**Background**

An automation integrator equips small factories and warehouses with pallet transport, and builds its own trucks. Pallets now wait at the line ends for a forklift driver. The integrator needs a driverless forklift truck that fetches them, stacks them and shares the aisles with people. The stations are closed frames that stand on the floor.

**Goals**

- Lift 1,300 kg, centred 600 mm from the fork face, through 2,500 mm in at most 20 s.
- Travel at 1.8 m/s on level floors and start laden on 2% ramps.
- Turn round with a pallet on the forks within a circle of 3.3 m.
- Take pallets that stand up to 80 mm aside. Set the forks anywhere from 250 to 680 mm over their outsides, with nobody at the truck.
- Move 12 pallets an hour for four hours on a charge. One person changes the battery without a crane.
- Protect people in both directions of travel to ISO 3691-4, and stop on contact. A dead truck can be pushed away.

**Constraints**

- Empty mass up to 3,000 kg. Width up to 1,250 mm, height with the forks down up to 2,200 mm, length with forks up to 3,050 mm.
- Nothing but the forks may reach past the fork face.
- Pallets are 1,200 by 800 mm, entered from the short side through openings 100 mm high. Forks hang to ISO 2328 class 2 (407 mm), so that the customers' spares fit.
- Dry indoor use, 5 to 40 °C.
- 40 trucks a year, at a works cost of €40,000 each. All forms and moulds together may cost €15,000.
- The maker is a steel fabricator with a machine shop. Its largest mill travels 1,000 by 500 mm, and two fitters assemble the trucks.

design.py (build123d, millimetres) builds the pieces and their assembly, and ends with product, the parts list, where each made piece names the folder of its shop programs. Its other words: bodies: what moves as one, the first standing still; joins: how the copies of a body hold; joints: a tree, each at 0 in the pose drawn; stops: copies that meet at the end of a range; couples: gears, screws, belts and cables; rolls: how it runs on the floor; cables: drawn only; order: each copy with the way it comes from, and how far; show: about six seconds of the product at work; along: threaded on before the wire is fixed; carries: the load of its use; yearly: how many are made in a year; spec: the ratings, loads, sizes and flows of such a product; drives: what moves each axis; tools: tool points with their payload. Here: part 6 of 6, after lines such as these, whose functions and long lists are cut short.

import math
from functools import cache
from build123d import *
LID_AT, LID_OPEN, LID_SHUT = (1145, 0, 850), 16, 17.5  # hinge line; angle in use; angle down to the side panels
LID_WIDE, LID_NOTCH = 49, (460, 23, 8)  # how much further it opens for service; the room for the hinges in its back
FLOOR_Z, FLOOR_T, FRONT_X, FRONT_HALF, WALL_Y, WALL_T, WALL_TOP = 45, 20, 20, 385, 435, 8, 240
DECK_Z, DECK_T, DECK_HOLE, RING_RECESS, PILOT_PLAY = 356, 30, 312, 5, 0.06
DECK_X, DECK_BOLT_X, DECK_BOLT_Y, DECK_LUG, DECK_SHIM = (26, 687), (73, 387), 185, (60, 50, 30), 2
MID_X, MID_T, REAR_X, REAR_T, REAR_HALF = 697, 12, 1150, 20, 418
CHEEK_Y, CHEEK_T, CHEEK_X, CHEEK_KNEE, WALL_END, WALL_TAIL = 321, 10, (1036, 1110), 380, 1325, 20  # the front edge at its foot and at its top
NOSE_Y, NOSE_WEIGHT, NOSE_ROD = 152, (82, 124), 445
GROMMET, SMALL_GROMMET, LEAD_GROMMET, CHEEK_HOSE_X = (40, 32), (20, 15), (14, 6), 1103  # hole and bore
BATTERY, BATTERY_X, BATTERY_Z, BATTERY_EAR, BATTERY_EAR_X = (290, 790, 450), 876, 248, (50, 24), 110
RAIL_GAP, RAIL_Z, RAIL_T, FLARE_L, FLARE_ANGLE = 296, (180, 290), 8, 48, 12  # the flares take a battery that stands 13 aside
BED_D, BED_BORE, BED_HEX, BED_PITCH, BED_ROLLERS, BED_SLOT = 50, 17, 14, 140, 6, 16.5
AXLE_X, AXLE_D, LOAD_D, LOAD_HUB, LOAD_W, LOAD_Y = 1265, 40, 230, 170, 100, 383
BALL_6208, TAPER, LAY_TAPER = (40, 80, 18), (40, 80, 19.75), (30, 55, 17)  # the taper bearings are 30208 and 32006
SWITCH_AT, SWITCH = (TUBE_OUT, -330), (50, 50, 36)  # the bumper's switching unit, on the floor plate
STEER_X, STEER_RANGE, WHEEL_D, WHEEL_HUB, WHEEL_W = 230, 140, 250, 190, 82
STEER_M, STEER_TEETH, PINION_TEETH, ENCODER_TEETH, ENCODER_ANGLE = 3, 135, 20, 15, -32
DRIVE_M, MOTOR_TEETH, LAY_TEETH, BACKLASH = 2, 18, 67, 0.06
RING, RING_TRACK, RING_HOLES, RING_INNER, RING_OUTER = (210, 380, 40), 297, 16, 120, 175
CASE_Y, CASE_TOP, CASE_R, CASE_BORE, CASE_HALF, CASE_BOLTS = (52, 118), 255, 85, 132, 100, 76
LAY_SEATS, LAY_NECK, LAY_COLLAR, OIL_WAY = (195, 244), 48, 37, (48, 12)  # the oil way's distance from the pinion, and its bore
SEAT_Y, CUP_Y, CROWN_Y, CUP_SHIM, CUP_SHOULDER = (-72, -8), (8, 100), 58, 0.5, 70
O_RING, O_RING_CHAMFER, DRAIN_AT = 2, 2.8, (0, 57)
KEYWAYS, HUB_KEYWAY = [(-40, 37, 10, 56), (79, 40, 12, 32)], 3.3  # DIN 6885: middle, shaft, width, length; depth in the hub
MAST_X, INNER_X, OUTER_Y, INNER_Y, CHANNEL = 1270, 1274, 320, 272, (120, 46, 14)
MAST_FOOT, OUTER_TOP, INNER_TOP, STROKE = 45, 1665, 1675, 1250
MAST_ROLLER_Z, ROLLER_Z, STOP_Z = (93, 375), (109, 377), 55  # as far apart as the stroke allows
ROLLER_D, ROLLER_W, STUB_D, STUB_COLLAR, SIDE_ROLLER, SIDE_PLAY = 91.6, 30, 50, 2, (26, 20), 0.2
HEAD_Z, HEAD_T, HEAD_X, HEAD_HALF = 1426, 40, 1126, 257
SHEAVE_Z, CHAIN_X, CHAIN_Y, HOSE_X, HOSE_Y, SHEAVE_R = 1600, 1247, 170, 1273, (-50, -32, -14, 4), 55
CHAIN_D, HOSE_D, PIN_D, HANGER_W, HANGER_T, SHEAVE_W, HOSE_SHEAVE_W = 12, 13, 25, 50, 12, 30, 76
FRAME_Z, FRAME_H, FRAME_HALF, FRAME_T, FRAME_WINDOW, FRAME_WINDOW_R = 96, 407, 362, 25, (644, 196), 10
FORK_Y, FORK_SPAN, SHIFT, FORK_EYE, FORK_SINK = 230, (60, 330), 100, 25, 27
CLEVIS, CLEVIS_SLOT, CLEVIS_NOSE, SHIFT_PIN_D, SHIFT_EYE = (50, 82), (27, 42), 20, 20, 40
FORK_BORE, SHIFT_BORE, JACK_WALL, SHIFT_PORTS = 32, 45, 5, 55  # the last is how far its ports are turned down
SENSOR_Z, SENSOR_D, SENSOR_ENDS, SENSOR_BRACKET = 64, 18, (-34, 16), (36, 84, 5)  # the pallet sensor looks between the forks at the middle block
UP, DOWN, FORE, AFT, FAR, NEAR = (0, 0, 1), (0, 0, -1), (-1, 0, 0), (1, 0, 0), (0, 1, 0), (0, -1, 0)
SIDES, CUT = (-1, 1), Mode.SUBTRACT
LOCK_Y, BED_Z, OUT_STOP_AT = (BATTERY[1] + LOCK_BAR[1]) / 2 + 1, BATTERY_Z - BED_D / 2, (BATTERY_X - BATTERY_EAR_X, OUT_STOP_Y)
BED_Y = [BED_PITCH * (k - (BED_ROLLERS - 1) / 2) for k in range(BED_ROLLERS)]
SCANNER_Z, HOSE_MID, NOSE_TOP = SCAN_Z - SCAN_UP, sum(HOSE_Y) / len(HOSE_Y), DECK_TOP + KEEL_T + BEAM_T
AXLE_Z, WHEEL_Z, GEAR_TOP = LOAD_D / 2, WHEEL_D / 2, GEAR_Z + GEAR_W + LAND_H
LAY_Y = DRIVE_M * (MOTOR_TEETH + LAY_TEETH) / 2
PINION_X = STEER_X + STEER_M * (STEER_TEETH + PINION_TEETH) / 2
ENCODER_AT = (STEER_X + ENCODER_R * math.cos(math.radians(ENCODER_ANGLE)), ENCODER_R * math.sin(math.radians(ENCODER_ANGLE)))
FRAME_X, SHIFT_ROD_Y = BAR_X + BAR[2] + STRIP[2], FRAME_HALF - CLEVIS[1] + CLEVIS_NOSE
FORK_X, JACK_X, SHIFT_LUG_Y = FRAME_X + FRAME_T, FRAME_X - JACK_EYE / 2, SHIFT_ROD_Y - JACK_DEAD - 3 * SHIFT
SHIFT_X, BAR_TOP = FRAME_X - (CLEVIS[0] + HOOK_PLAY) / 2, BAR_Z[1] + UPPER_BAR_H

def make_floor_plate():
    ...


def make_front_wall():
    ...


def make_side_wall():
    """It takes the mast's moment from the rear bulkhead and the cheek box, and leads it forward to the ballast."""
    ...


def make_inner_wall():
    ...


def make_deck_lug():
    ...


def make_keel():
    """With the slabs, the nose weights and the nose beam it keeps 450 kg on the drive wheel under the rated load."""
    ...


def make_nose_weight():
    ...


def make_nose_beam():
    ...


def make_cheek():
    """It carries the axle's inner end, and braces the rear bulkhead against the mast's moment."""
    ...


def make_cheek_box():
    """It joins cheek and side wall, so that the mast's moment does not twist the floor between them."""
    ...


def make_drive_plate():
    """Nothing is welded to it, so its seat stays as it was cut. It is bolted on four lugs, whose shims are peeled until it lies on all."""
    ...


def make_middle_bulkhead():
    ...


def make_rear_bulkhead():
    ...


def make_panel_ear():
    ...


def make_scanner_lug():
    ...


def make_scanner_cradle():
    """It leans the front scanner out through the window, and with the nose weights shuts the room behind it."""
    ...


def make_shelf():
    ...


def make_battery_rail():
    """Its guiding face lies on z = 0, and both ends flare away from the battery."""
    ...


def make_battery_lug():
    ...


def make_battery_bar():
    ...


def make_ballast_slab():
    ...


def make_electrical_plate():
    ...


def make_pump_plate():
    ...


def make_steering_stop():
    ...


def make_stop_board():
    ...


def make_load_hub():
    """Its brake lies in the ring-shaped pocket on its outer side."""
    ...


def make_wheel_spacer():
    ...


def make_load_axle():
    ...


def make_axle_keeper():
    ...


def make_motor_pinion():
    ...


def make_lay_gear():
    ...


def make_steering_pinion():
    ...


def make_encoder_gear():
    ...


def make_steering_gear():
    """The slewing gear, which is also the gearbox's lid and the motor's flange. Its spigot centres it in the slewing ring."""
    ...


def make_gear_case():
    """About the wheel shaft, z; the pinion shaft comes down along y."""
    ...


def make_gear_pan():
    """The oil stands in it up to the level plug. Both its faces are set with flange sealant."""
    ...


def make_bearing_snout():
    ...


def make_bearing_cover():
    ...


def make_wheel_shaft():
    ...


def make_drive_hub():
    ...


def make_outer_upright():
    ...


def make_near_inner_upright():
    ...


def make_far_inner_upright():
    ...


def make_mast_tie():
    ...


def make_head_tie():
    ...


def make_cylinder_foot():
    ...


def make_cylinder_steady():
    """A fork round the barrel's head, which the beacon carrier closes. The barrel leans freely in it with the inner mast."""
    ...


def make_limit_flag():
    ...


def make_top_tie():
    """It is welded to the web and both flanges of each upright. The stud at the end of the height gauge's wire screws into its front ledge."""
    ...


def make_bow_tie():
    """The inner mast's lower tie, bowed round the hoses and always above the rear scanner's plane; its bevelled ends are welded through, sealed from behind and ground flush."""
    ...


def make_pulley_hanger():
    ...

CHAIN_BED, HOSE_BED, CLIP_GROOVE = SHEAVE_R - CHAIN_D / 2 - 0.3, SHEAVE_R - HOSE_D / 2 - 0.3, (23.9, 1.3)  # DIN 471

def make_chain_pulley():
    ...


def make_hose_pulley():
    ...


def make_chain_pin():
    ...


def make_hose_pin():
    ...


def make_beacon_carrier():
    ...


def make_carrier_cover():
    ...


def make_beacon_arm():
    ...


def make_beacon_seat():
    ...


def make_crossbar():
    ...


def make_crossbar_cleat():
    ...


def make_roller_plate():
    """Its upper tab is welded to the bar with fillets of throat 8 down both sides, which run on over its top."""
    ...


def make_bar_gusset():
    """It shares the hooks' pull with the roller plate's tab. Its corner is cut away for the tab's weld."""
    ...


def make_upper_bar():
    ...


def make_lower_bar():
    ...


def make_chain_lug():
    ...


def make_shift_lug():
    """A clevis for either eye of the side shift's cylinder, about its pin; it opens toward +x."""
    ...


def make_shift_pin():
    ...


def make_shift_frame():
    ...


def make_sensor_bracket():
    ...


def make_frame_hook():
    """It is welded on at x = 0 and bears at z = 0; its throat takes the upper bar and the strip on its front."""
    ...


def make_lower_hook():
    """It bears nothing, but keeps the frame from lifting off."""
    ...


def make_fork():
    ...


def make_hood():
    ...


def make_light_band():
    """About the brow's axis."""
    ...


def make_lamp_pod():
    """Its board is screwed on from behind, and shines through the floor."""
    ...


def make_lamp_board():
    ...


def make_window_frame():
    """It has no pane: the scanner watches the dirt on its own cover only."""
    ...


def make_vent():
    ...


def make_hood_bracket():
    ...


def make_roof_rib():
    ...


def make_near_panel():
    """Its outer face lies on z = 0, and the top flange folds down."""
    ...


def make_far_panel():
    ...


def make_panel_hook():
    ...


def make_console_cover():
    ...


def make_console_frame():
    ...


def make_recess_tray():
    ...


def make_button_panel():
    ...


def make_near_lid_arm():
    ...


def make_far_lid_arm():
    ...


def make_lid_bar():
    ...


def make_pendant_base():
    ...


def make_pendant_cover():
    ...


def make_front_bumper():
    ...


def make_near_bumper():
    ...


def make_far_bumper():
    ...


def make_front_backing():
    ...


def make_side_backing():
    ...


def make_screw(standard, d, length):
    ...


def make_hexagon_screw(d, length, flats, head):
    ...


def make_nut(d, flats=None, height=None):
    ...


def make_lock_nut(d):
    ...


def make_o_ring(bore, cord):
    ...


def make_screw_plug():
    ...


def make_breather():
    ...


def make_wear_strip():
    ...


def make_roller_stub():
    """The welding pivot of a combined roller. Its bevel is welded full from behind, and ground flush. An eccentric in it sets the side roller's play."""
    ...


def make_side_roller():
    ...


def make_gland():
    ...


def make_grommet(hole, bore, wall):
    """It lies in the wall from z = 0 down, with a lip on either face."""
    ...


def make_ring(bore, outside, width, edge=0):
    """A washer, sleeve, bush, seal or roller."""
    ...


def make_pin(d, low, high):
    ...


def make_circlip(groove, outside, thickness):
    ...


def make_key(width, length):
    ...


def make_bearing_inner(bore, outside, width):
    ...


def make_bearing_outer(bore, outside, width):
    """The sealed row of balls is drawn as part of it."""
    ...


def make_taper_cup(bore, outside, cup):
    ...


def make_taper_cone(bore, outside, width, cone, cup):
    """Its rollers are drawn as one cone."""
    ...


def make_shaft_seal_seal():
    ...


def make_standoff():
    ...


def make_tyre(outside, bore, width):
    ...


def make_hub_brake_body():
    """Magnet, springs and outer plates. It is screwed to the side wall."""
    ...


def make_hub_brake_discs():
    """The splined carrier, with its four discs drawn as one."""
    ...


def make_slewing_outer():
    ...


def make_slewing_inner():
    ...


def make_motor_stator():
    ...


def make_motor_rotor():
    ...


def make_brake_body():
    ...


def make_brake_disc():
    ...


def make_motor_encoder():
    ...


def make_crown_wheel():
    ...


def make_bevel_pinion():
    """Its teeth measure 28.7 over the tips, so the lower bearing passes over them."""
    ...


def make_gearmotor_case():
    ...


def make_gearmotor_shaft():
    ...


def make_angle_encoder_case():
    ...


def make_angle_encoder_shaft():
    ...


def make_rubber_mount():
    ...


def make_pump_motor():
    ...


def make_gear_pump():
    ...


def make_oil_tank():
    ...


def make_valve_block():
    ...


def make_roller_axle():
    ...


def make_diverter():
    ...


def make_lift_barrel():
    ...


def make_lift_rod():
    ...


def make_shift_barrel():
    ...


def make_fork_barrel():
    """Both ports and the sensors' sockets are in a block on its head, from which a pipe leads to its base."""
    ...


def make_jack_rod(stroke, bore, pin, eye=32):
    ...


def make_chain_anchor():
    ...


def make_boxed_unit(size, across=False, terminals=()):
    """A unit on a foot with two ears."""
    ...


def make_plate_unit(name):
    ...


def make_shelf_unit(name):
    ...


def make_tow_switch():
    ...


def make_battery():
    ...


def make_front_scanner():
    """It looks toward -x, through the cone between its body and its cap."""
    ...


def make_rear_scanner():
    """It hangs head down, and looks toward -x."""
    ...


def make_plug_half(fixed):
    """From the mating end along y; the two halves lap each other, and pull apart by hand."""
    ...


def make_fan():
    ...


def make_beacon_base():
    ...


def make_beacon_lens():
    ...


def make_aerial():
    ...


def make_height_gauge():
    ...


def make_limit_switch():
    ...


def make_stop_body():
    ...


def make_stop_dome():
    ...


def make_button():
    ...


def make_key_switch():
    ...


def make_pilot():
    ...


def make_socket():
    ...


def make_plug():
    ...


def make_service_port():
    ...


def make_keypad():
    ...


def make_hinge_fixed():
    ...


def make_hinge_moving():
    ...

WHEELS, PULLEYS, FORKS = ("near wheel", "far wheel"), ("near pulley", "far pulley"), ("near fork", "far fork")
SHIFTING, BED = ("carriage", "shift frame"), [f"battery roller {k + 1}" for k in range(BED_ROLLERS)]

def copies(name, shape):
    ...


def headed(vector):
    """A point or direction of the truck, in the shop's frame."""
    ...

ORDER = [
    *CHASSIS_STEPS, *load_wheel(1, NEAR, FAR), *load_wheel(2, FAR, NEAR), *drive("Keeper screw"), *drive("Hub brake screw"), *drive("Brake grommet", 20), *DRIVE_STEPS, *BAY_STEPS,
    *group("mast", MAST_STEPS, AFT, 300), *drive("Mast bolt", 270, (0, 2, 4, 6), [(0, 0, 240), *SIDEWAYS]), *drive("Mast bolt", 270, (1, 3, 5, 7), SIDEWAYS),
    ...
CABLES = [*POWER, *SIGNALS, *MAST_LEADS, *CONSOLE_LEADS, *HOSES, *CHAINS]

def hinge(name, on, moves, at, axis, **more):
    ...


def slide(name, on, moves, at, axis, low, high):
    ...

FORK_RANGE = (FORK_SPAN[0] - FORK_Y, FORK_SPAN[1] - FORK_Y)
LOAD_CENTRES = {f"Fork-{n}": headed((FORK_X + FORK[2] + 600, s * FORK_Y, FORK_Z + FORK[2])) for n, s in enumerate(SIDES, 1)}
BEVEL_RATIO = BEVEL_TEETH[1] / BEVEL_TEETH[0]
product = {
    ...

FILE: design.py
    "joints": [
        # The controller ends the steering's range; the stop post is there for when it fails.
        hinge("steering", "chassis", "drive unit", (STEER_X, 0, GEAR_TOP + RING[2] / 2), UP, range=[-STEER_RANGE, STEER_RANGE]),
        hinge("steering pinion", "chassis", "steering pinion", (PINION_X, 0, DECK_Z), UP),
        hinge("encoder gear", "chassis", "encoder gear", (*ENCODER_AT, DECK_Z), UP),
        hinge("traction", "drive unit", "drive wheel", (STEER_X, 0, WHEEL_Z), FAR),
        hinge("lay shaft", "drive unit", "lay shaft", (STEER_X, LAY_Y, LAY_SEATS[1]), UP),
        hinge("rotor", "drive unit", "rotor", (STEER_X, 0, GEAR_TOP), UP),
        *[hinge(name, "chassis", name, (AXLE_X, s * LOAD_Y, AXLE_Z), FAR) for s, name in zip(SIDES, WHEELS)],
        slide("lift", "chassis", "inner mast", (MAST_X, 0, MAST_ROLLER_Z[1]), UP, 0, STROKE),
        slide("carriage", "inner mast", "carriage", (INNER_X, 0, ROLLER_Z[1]), UP, 0, STROKE),
        *[hinge(name, "inner mast", name, (CHAIN_X, s * CHAIN_Y, SHEAVE_Z), FAR) for s, name in zip(SIDES, PULLEYS)],
        hinge("hose pulley", "inner mast", "hose pulley", (HOSE_X, HOSE_MID, SHEAVE_Z), FAR),
        slide("side shift", "carriage", "shift frame", (FRAME_X, 0, BAR_TOP), FAR, -SHIFT, SHIFT),
        *[slide(name, "shift frame", name, (FORK_X, s * FORK_Y, FRAME_Z + FRAME_H), (0, s, 0), *FORK_RANGE) for s, name in zip(SIDES, FORKS)],
        *[hinge(name, "chassis", name, (BATTERY_X, y, BED_Z), AFT) for name, y in zip(BED, BED_Y)],
        hinge("lid", "chassis", "lid", LID_AT, FAR, range=[-LID_SHUT, LID_WIDE], holds_by=["Hinge fixed leaf-1", "Hinge moving leaf-1"]),
    ],
    "stops": [
        *[{"joint": "lift", "at": at, "between": ["Lift rod-1", "Lift barrel-1"]} for at in (0, STROKE)],
        {"joint": "carriage", "at": 0, "between": ["Carriage roller-1", "Carriage stop-1"]},
        {"joint": "carriage", "at": STROKE, "between": ["Roller plate-1", "Top tie-1"]},
        *[{"joint": "side shift", "at": s * SHIFT, "between": ["Shift rod-1", "Shift barrel-1"]} for s in SIDES],
        *[{"joint": name, "at": at, "between": [f"Fork rod-{n}", f"Fork barrel-{n}"]} for n, name in enumerate(FORKS, 1) for at in FORK_RANGE],
        {"joint": "lid", "at": LID_WIDE, "between": ["Hinge moving leaf-1", "Hinge fixed leaf-1"]},
        {"joint": "lid", "at": -LID_SHUT, "between": ["Console frame-1", "Near panel-1"]},
    ],
    "couples": [
        {"follows": "steering pinion", "drive": "steering", "ratio": -STEER_TEETH / PINION_TEETH, "between": ["Steering pinion-1", "Steering gear-1"]},
        {"follows": "encoder gear", "drive": "steering", "ratio": -STEER_TEETH / ENCODER_TEETH, "between": ["Encoder gear-1", "Steering gear-1"]},
        {"follows": "lay shaft", "drive": "traction", "ratio": BEVEL_RATIO, "between": ["Bevel pinion-1", "Crown wheel-1"]},
        {"follows": "rotor", "drive": "lay shaft", "ratio": -LAY_TEETH / MOTOR_TEETH, "between": ["Motor pinion-1", "Lay gear-1"]},
        {"follows": "carriage", "drive": "lift", "ratio": 1, "cable": True},  # two leaf chains
    ],
    "rolls": {"along": headed(AFT), "wheels": [["traction", "Drive tyre-1"], ["near wheel", "Load tyre-1"], ["far wheel", "Load tyre-2"]], "driven_by": "traction"},
    "drives": [
        {"joint": "traction", "by": ["Traction stator-1", "Traction rotor-1"], "rated": 170, "peak": 450, "speed": 825, "brake": True},  # 8.3 N m x 21.8, less losses; 1.8 m/s
        {"joint": "steering", "by": ["Steering motor-1", "Steering motor shaft-1"], "rated": 480, "peak": 900, "speed": 76},  # 75 N m x 6.75, less losses
        {"joint": "lift", "by": ["Lift barrel-1", "Lift rod-1"], "rated": 35000, "peak": 40000, "speed": 70, "brake": True},  # two bores of 40 at 140 bar, and at the relief's 160
        {"joint": "side shift", "by": ["Shift barrel-1", "Shift rod-1"], "rated": 17800, "peak": 17800, "speed": 50, "brake": True},  # 45/20, pulling, at 140 bar
        *[{"joint": name, "by": [f"Fork barrel-{n}", f"Fork rod-{n}"], "rated": 1950, "peak": 1950, "speed": 50, "brake": True} for n, name in enumerate(FORKS, 1)],  # 32/20, pulling, at 40 bar
    ],
    "tools": [{"on": copy, "at": at, "payload_kg": 650} for copy, at in LOAD_CENTRES.items()],
    "carries": [{"on": ["Fork-1", "Fork-2"], "newtons": 12750}],
    "cables": CABLES,
    "order": ORDER,
    "show": [
        {"move": {"near fork": -60, "far fork": -60}, "seconds": 0.8},
        {"move": {"traction": 360}, "seconds": 1.2},
        {"move": {"lift": 900}, "seconds": 1.8},
        {"move": {"side shift": 80, "steering": 90}, "seconds": 0.9},
        {"move": {"side shift": 0, "steering": 0, "lift": 100}, "seconds": 1.5},
        {"move": {"traction": 0}, "seconds": 1.2},
    ],
    "spec": {"grams": 2300000, "volts": 24, "size": [1124, 2741, 1961],
             "loads": [{"on": copy, "newtons": 6375, "way": DOWN, "at": at} for copy, at in LOAD_CENTRES.items()]},
}

if __name__ == "__main__":
    assembly = Compound(children=[
        *copies("Floor plate", make_floor_plate()),  # Floor plate
        *copies("Inner wall", make_inner_wall()),  # Inner wall
        *copies("Front wall", make_front_wall()),  # Front wall
        *copies("Middle bulkhead", make_middle_bulkhead()),  # Middle bulkhead
        *copies("Keel", make_keel()),  # Keel
        *copies("Deck lug", make_deck_lug()),  # Deck lug
        *copies("Deck shim", make_ring(21, 45, DECK_SHIM)),  # Deck shim
        *copies("Drive plate", make_drive_plate()),  # Drive plate
        *copies("Deck screw", make_screw("ISO4762", 20, 60)),  # Deck screw
        *copies("Nose weight", make_nose_weight()),  # Nose weight
        *copies("Nose beam", make_nose_beam()),  # Nose beam
        *copies("Nose rod", make_pin(20, -NOSE_ROD, 0)),  # Nose rod
        *copies("Nose washer", make_ring(21, 37, 3)),  # Nose washer
        *copies("Nose nut", make_lock_nut(20)),  # Nose nut
        *copies("Cheek", make_cheek()),  # Cheek
        *copies("Cheek box", make_cheek_box()),  # Cheek box
        *copies("Rear bulkhead", make_rear_bulkhead()),  # Rear bulkhead
        *copies("Side wall", make_side_wall()),  # Side wall
        *copies("Battery rail", make_battery_rail()),  # Battery rail
        *copies("Battery lug", make_battery_lug()),  # Battery lug
        *copies("Scanner lug", make_scanner_lug()),  # Scanner lug
        *copies("Panel ear", make_panel_ear()),  # Panel ear
        *copies("Shelf", make_shelf()),  # Shelf
        *copies("Ballast slab", make_ballast_slab()),  # Ballast slab
        *copies("Ballast rod", make_pin(20, -505, 0)),  # Ballast rod
        *copies("Ballast washer", make_ring(21, 37, 3)),  # Ballast washer
        *copies("Ballast nut", make_lock_nut(20)),  # Ballast nut
        *copies("Battery roller axle", make_roller_axle()),  # Battery roller axle
        *copies("Battery roller", make_ring(BED_BORE + 0.05, BED_D, RAIL_GAP - 2, 1)),  # Battery roller
        *copies("Battery", make_battery()),  # Battery
        *copies("Battery bar", make_battery_bar()),  # Battery bar
        *copies("Battery screw", make_screw("ISO4762", 10, 40)),  # Battery screw
        *copies("Battery stop", make_hexagon_screw(10, 50, 16, 6.4)),  # Battery stop
        *copies("Load hub", make_load_hub()),  # Load hub
        *copies("Load tyre", make_tyre(LOAD_D, LOAD_HUB, LOAD_W)),  # Load tyre
        *copies("Wheel bearing outer", make_bearing_outer(*BALL_6208)),  # Wheel bearing outer
        *copies("Wheel bearing inner", make_bearing_inner(*BALL_6208)),  # Wheel bearing inner
        *copies("Wheel shim", make_ring(40.1, 50, 1.9)),  # Wheel shim
        *copies("Wheel spacer", make_wheel_spacer()),  # Wheel spacer
        *copies("Load axle", make_load_axle()),  # Load axle
        *copies("Axle keeper", make_axle_keeper()),  # Axle keeper
        *copies("Keeper screw", make_screw("ISO4762", 8, 12)),  # Keeper screw
        *copies("Hub brake body", make_hub_brake_body()),  # Hub brake body
        *copies("Hub brake discs", make_hub_brake_discs()),  # Hub brake discs
        *copies("Hub brake screw", make_screw("ISO7380", 8, 20)),  # Hub brake screw
        *copies("Disc screw", make_screw("ISO4762", 8, 20)),  # Disc screw
        *copies("Brake grommet", make_grommet(*LEAD_GROMMET, WALL_T)),  # Brake grommet
        *copies("Lead grommet", make_grommet(*LEAD_GROMMET, CHEEK_T)),  # Lead grommet
        *copies("Slewing outer ring", make_slewing_outer()),  # Slewing outer ring
        *copies("Slewing inner ring", make_slewing_inner()),  # Slewing inner ring
        *copies("Outer ring screw", make_screw("ISO4762", 12, 50)),  # Outer ring screw
        *copies("Steering gear", make_steering_gear()),  # Steering gear
        *copies("Inner ring screw", make_screw("ISO4762", 12, 40)),  # Inner ring screw
        *copies("Steering motor", make_gearmotor_case()),  # Steering motor
        *copies("Steering motor shaft", make_gearmotor_shaft()),  # Steering motor shaft
        *copies("Steering pinion", make_steering_pinion()),  # Steering pinion
        *copies("Pinion circlip", make_circlip(21, 28, 1.2)),  # Pinion circlip
        *copies("Steering motor screw", make_screw("ISO4762", 8, 30)),  # Steering motor screw
        *copies("Angle encoder", make_angle_encoder_case()),  # Angle encoder
        *copies("Angle encoder shaft", make_angle_encoder_shaft()),  # Angle encoder shaft
        *copies("Encoder gear", make_encoder_gear()),  # Encoder gear
        *copies("Encoder circlip", make_circlip(9.6, 14, 1)),  # Encoder circlip
        *copies("Angle encoder screw", make_screw("ISO4762", 5, 16)),  # Angle encoder screw
        *copies("Steering stop", make_steering_stop()),  # Steering stop
        *copies("Steering stop screw", make_screw("ISO4762", 12, 40)),  # Steering stop screw
        *copies("Traction stator", make_motor_stator()),  # Traction stator
        *copies("Traction rotor", make_motor_rotor()),  # Traction rotor
        *copies("Motor pinion", make_motor_pinion()),  # Motor pinion
        *copies("Motor circlip", make_circlip(15.2, 21, 1)),  # Motor circlip
        *copies("Motor screw", make_screw("ISO4762", 8, 30)),  # Motor screw
        *copies("Brake body", make_brake_body()),  # Brake body
        *copies("Brake disc", make_brake_disc()),  # Brake disc
        *copies("Brake screw", make_screw("ISO4762", 6, 60)),  # Brake screw
        *copies("Motor encoder", make_motor_encoder()),  # Motor encoder
        *copies("Motor encoder screw", make_screw("ISO4762", 4, 10)),  # Motor encoder screw
        *copies("Gear case", make_gear_case()),  # Gear case
        *copies("Gear pan", make_gear_pan()),  # Gear pan
        *copies("Bearing snout", make_bearing_snout()),  # Bearing snout
        *copies("Bearing cover", make_bearing_cover()),  # Bearing cover
        *copies("Snout screw", make_screw("ISO4762", 8, 20)),  # Snout screw
        *copies("Cover screw", make_screw("ISO4762", 8, 20)),  # Cover screw
        *copies("Case screw", make_screw("ISO4762", 16, 55)),  # Case screw
        *copies("Pan screw", make_screw("ISO4762", 10, 60)),  # Pan screw
        *copies("Pan dowel", make_pin(8, 0, 30)),  # Pan dowel
        *copies("Shaft seal", make_shaft_seal_seal()),  # Shaft seal
        *copies("Taper cup", make_taper_cup(*TAPER[:2], 16)),  # Taper cup
        *copies("Taper cone", make_taper_cone(*TAPER, 18, 16)),  # Taper cone
        *copies("Cup shim", make_ring(CUP_SHOULDER, 79.9, CUP_SHIM)),  # Cup shim
        *copies("Case seal", make_o_ring(CASE_BORE, O_RING)),  # Case seal
        *copies("Plug ring", make_ring(10.2, 14, 1)),  # Plug ring
        *copies("Oil plug", make_screw_plug()),  # Oil plug
        *copies("Breather", make_breather()),  # Breather
        *copies("Wheel shaft", make_wheel_shaft()),  # Wheel shaft
        *copies("Hub key", make_key(*KEYWAYS[0][2:])),  # Hub key
        *copies("Crown key", make_key(*KEYWAYS[1][2:])),  # Crown key
        *copies("Crown wheel", make_crown_wheel()),  # Crown wheel
        *copies("Bevel pinion", make_bevel_pinion()),  # Bevel pinion
        *copies("Lay bearing outer", make_taper_cup(*LAY_TAPER[:2], 13)),  # Lay bearing outer
        *copies("Lay bearing inner", make_taper_cone(*LAY_TAPER, 17, 13)),  # Lay bearing inner
        *copies("Lay shim", make_ring(LAY_NECK, 54.9, CUP_SHIM)),  # Lay shim
        *copies("Lay gear", make_lay_gear()),  # Lay gear
        *copies("Lay circlip", make_circlip(19, 26, 1.2)),  # Lay circlip
        *copies("Drive hub", make_drive_hub()),  # Drive hub
        *copies("Drive tyre", make_tyre(WHEEL_D, WHEEL_HUB, WHEEL_W)),  # Drive tyre
        *copies("Hub washer", make_ring(17, 50, 6)),  # Hub washer
        *copies("Hub screw", make_screw("ISO4762", 16, 35)),  # Hub screw
        *copies("Pump mount", make_rubber_mount()),  # Pump mount
        *copies("Pump plate", make_pump_plate()),  # Pump plate
        *copies("Pump motor", make_pump_motor()),  # Pump motor
        *copies("Gear pump", make_gear_pump()),  # Gear pump
        *copies("Pump motor screw", make_screw("ISO4762", 8, 20)),  # Pump motor screw
        *copies("Pump screw", make_screw("ISO4762", 8, 110)),  # Pump screw
        *copies("Mount screw", make_screw("ISO4762", 8, 16)),  # Mount screw
        *copies("Oil tank", make_oil_tank()),  # Oil tank
        *copies("Valve block", make_valve_block()),  # Valve block
        *copies("Valve screw", make_screw("ISO4762", 8, 100)),  # Valve screw
        *copies("Electrical plate", make_electrical_plate()),  # Electrical plate
        *copies("Traction inverter", make_plate_unit("Traction inverter")),  # Traction inverter
        *copies("Steering drive", make_plate_unit("Steering drive")),  # Steering drive
        *copies("Main contactor", make_plate_unit("Main contactor")),  # Main contactor
        *copies("Second contactor", make_plate_unit("Second contactor")),  # Second contactor
        *copies("Key relay", make_plate_unit("Key relay")),  # Key relay
        *copies("Pump contactor", make_plate_unit("Pump contactor")),  # Pump contactor
        *copies("Main fuse", make_plate_unit("Main fuse")),  # Main fuse
        *copies("Negative bar", make_plate_unit("Negative bar")),  # Negative bar
        *copies("Steering fuse", make_plate_unit("Steering fuse")),  # Steering fuse
        *copies("Control fuse", make_plate_unit("Control fuse")),  # Control fuse
        *copies("Plate unit screw", make_screw("ISO4762", 5, 10)),  # Plate unit screw
        *copies("Battery socket", make_plug_half(True)),  # Battery socket
        *copies("Battery plug", make_plug_half(False)),  # Battery plug
        *copies("Battery socket screw", make_screw("ISO4762", 5, 40)),  # Battery socket screw
        *copies("Bulkhead grommet", make_grommet(*GROMMET, REAR_T)),  # Bulkhead grommet
        *copies("Cheek grommet", make_grommet(*GROMMET, CHEEK_T)),  # Cheek grommet
        *copies("Deck grommet", make_grommet(*GROMMET, DECK_T)),  # Deck grommet
        *copies("Fan", make_fan()),  # Fan
        *copies("Fan screw", make_screw("ISO4762", 4, 30)),  # Fan screw
        *copies("Navigation computer", make_shelf_unit("Navigation computer")),  # Navigation computer
        *copies("Safety relay", make_shelf_unit("Safety relay")),  # Safety relay
        *copies("Vehicle controller", make_shelf_unit("Vehicle controller")),  # Vehicle controller
        *copies("Converter", make_shelf_unit("Converter")),  # Converter
        *copies("Radio", make_shelf_unit("Radio")),  # Radio
        *copies("Horn", make_shelf_unit("Horn")),  # Horn
        *copies("Tow switch", make_tow_switch()),  # Tow switch
        *copies("Shelf unit screw", make_screw("ISO4762", 5, 10)),  # Shelf unit screw
        *copies("Board standoff", make_standoff()),  # Board standoff
        *copies("Stop board", make_stop_board()),  # Stop board
        *copies("Board screw", make_screw("ISO7045", 3, 6)),  # Board screw
        *copies("Bumper switch", make_boxed_unit(SWITCH)),  # Bumper switch
        *copies("Bumper switch screw", make_screw("ISO4762", 5, 10)),  # Bumper switch screw
        *copies("Tube grommet", make_grommet(*LEAD_GROMMET, WALL_T)),  # Tube grommet
        *copies("Scanner cradle", make_scanner_cradle()),  # Scanner cradle
        *copies("Front scanner", make_front_scanner()),  # Front scanner
        *copies("Cradle screw", make_screw("ISO4762", 5, 10)),  # Cradle screw
        *copies("Rear scanner", make_rear_scanner()),  # Rear scanner
        *copies("Scanner screw", make_screw("ISO4762", 6, 16)),  # Scanner screw
        *copies("Outer upright", make_outer_upright()),  # Outer upright
        *copies("Mast tie", make_mast_tie()),  # Mast tie
        *copies("Head tie", make_head_tie()),  # Head tie
        *copies("Cylinder foot", make_cylinder_foot()),  # Cylinder foot
        *copies("Cylinder steady", make_cylinder_steady()),  # Cylinder steady
        *copies("Head grommet", make_grommet(*SMALL_GROMMET, HEAD_T)),  # Head grommet
        *copies("Mast bolt", make_screw("ISO4762", 16, 55)),  # Mast bolt
        *copies("Lift barrel", make_lift_barrel()),  # Lift barrel
        *copies("Lift rod", make_lift_rod()),  # Lift rod
        *copies("Barrel screw", make_screw("ISO4762", 12, 40)),  # Barrel screw
        *copies("Rod screw", make_screw("ISO4762", 12, 50)),  # Rod screw
        *copies("Mast anchor", make_chain_anchor()),  # Mast anchor
        *copies("Mast anchor nut", make_nut(16)),  # Mast anchor nut
        *copies("Beacon carrier", make_beacon_carrier()),  # Beacon carrier
        *copies("Carrier cover", make_carrier_cover()),  # Carrier cover
        *copies("Carrier screw", make_screw("ISO7380", 6, 20)),  # Carrier screw
        *copies("Carrier cover screw", make_screw("ISO7380", 6, 8)),  # Carrier cover screw
        *copies("Beacon arm", make_beacon_arm()),  # Beacon arm
        *copies("Beacon seat", make_beacon_seat()),  # Beacon seat
        *copies("Arm screw", make_screw("ISO7380", 6, 10)),  # Arm screw
        *copies("Amber beacon base", make_beacon_base()),  # Amber beacon base
        *copies("Amber beacon lens", make_beacon_lens()),  # Amber beacon lens
        *copies("Red beacon base", make_beacon_base()),  # Red beacon base
        *copies("Red beacon lens", make_beacon_lens()),  # Red beacon lens
        *copies("Beacon screw", make_screw("ISO7380", 6, 16)),  # Beacon screw
        *copies("Beacon nut", make_lock_nut(6)),  # Beacon nut
        *copies("Beacon gland", make_gland()),  # Beacon gland
        *copies("Aerial", make_aerial()),  # Aerial
        *copies("Aerial nut", make_lock_nut(5)),  # Aerial nut
        *copies("Crossbar", make_crossbar()),  # Crossbar
        *copies("Crossbar cleat", make_crossbar_cleat()),  # Crossbar cleat
        *copies("Dark cleat", make_crossbar_cleat()),  # Dark cleat
        *copies("Cleat screw", make_screw("ISO7380", 5, 12)),  # Cleat screw
        *copies("Height gauge", make_height_gauge()),  # Height gauge
        *copies("Gauge screw", make_screw("ISO4762", 6, 20)),  # Gauge screw
        *copies("Limit switch", make_limit_switch()),  # Limit switch
        *copies("Limit screw", make_screw("ISO4762", 4, 30)),  # Limit screw
        *copies("Near inner upright", make_near_inner_upright()),  # Near inner upright
        *copies("Far inner upright", make_far_inner_upright()),  # Far inner upright
        *copies("Limit flag", make_limit_flag()),  # Limit flag
        *copies("Bow tie", make_bow_tie()),  # Bow tie
        *copies("Top tie", make_top_tie()),  # Top tie
        *copies("Pulley hanger", make_pulley_hanger()),  # Pulley hanger
        *copies("Mast stub", make_roller_stub()),  # Mast stub
        *copies("Mast roller", make_ring(STUB_D, ROLLER_D, ROLLER_W, 1)),  # Mast roller
        *copies("Mast side roller", make_side_roller()),  # Mast side roller
        *copies("Carriage stop", make_screw("ISO4762", 10, 12)),  # Carriage stop
        *copies("Chain pulley", make_chain_pulley()),  # Chain pulley
        *copies("Pulley bush", make_ring(PIN_D + 0.04, 28, SHEAVE_W)),  # Pulley bush
        *copies("Chain pin", make_chain_pin()),  # Chain pin
        *copies("Hose pulley", make_hose_pulley()),  # Hose pulley
        *copies("Hose pin", make_hose_pin()),  # Hose pin
        *copies("Pin circlip", make_circlip(CLIP_GROOVE[0], 32, 1.2)),  # Pin circlip
        *copies("Roller plate", make_roller_plate()),  # Roller plate
        *copies("Lower bar", make_lower_bar()),  # Lower bar
        *copies("Upper bar", make_upper_bar()),  # Upper bar
        *copies("Bar gusset", make_bar_gusset()),  # Bar gusset
        *copies("Wear strip", make_wear_strip()),  # Wear strip
        *copies("Strip screw", make_screw("ISO10642", 5, 12)),  # Strip screw
        *copies("Bar stop", make_screw("ISO4762", 12, 20)),  # Bar stop
        *copies("Chain lug", make_chain_lug()),  # Chain lug
        *copies("Shift lug", make_shift_lug()),  # Shift lug
        *copies("Carriage stub", make_roller_stub()),  # Carriage stub
        *copies("Carriage roller", make_ring(STUB_D, ROLLER_D, ROLLER_W, 1)),  # Carriage roller
        *copies("Carriage side roller", make_side_roller()),  # Carriage side roller
        *copies("Carriage anchor", make_chain_anchor()),  # Carriage anchor
        *copies("Carriage anchor nut", make_nut(16)),  # Carriage anchor nut
        *copies("Diverter", make_diverter()),  # Diverter
        *copies("Diverter screw", make_screw("ISO4762", 8, 80)),  # Diverter screw
        *copies("Shift frame", make_shift_frame()),  # Shift frame
        *copies("Frame hook", make_frame_hook()),  # Frame hook
        *copies("Lower hook", make_lower_hook()),  # Lower hook
        *copies("Sensor bracket", make_sensor_bracket()),  # Sensor bracket
        *copies("Pallet sensor", make_pin(SENSOR_D, *SENSOR_ENDS)),  # Pallet sensor
        *copies("Sensor nut", make_nut(SENSOR_D, 24, 4)),  # Sensor nut
        *copies("Shift barrel", make_shift_barrel()),  # Shift barrel
        *copies("Shift rod", make_jack_rod(2 * SHIFT, SHIFT_BORE, SHIFT_PIN_D + 0.05, SHIFT_EYE)),  # Shift rod
        *copies("Shift pin", make_shift_pin()),  # Shift pin
        *copies("Shift circlip", make_circlip(19, 26, 1.2)),  # Shift circlip
        *copies("Fork barrel", make_fork_barrel()),  # Fork barrel
        *copies("Fork rod", make_jack_rod(FORK_SPAN[1] - FORK_SPAN[0], FORK_BORE, 12)),  # Fork rod
        *copies("Eye screw", make_screw("ISO4762", 12, 45)),  # Eye screw
        *copies("Fork", make_fork()),  # Fork
        *copies("Fork sleeve", make_ring(13, 24, FRAME_T)),  # Fork sleeve
        *copies("Fork screw", make_screw("ISO10642", 12, 80)),  # Fork screw
        *copies("Front backing", make_front_backing()),  # Front backing
        *copies("Side backing", make_side_backing()),  # Side backing
        *copies("Front bumper", make_front_bumper()),  # Front bumper
        *copies("Near bumper", make_near_bumper()),  # Near bumper
        *copies("Far bumper", make_far_bumper()),  # Far bumper
        *copies("Front backing screw", make_screw("ISO7380", 6, 10)),  # Front backing screw
        *copies("Side backing screw", make_screw("ISO7380", 6, 10)),  # Side backing screw
        *copies("Hood", make_hood()),  # Hood
        *copies("Hood bracket", make_hood_bracket()),  # Hood bracket
        *copies("Roof rib", make_roof_rib()),  # Roof rib
        *copies("Hood screw", make_screw("ISO4762", 6, 20)),  # Hood screw
        *copies("Light band", make_light_band()),  # Light band
        *copies("Lamp pod", make_lamp_pod()),  # Lamp pod
        *copies("Lamp board", make_lamp_board()),  # Lamp board
        *copies("Lamp screw", make_screw("TAPPING", 2.9, 9.5)),  # Lamp screw
        *copies("Window frame", make_window_frame()),  # Window frame
        *copies("Window screw", make_screw("ISO7380", 5, 20)),  # Window screw
        *copies("Window nut", make_lock_nut(5)),  # Window nut
        *copies("Vent", make_vent()),  # Vent
        *copies("Vent screw", make_screw("ISO7380", 4, 16)),  # Vent screw
        *copies("Vent nut", make_lock_nut(4)),  # Vent nut
        *copies("Stop button body", make_stop_body()),  # Stop button body
        *copies("Stop button dome", make_stop_dome()),  # Stop button dome
        *copies("Stop button nut", make_nut(22, 28, 6)),  # Stop button nut
        *copies("Near panel", make_near_panel()),  # Near panel
        *copies("Far panel", make_far_panel()),  # Far panel
        *copies("Panel hook", make_panel_hook()),  # Panel hook
        *copies("Panel screw", make_screw("ISO7380", 5, 12)),  # Panel screw
        *copies("Console cover", make_console_cover()),  # Console cover
        *copies("Console frame", make_console_frame()),  # Console frame
        *copies("Recess tray", make_recess_tray()),  # Recess tray
        *copies("Button panel", make_button_panel()),  # Button panel
        *copies("Console screw", make_screw("ISO7380", 4, 12)),  # Console screw
        *copies("Console nut", make_lock_nut(4)),  # Console nut
        *copies("Rim screw", make_screw("ISO7380", 3, 10)),  # Rim screw
        *copies("Rim nut", make_lock_nut(3)),  # Rim nut
        *copies("Near lid arm", make_near_lid_arm()),  # Near lid arm
        *copies("Far lid arm", make_far_lid_arm()),  # Far lid arm
        *copies("Lid bar", make_lid_bar()),  # Lid bar
        *copies("Lid bar screw", make_screw("ISO7380", 5, 20)),  # Lid bar screw
        *copies("Hinge fixed leaf", make_hinge_fixed()),  # Hinge fixed leaf
        *copies("Hinge moving leaf", make_hinge_moving()),  # Hinge moving leaf
        *copies("Leaf screw", make_screw("ISO7380", 6, 16)),  # Leaf screw
        *copies("Hinge screw", make_screw("ISO4762", 6, 20)),  # Hinge screw
        *copies("Start button", make_button()),  # Start button
        *copies("Halt button", make_button()),  # Halt button
        *copies("Mode button", make_button()),  # Mode button
        *copies("Reset button", make_button()),  # Reset button
        *copies("Lamp button", make_button()),  # Lamp button
        *copies("Release button", make_button()),  # Release button
        *copies("Key switch", make_key_switch()),  # Key switch
        *copies("Service port", make_service_port()),  # Service port
        *copies("Button nut", make_nut(16, 19, 4)),  # Button nut
        *copies("Pilot lamp", make_pilot()),  # Pilot lamp
        *copies("Pilot nut", make_nut(8, 10, 2.5)),  # Pilot nut
        *copies("Pendant socket", make_socket()),  # Pendant socket
        *copies("Pendant plug", make_plug()),  # Pendant plug
        *copies("Socket nut", make_nut(22, 28, 6)),  # Socket nut
        *copies("Pendant base", make_pendant_base()),  # Pendant base
        *copies("Pendant gland", make_gland()),  # Pendant gland
        *copies("Gland nut", make_nut(12, 15, 3)),  # Gland nut
        *copies("Pendant cover", make_pendant_cover()),  # Pendant cover
        *copies("Keypad", make_keypad()),  # Keypad
        *copies("Pendant screw", make_screw("TAPPING", 3.5, 13)),  # Pendant screw
    ])
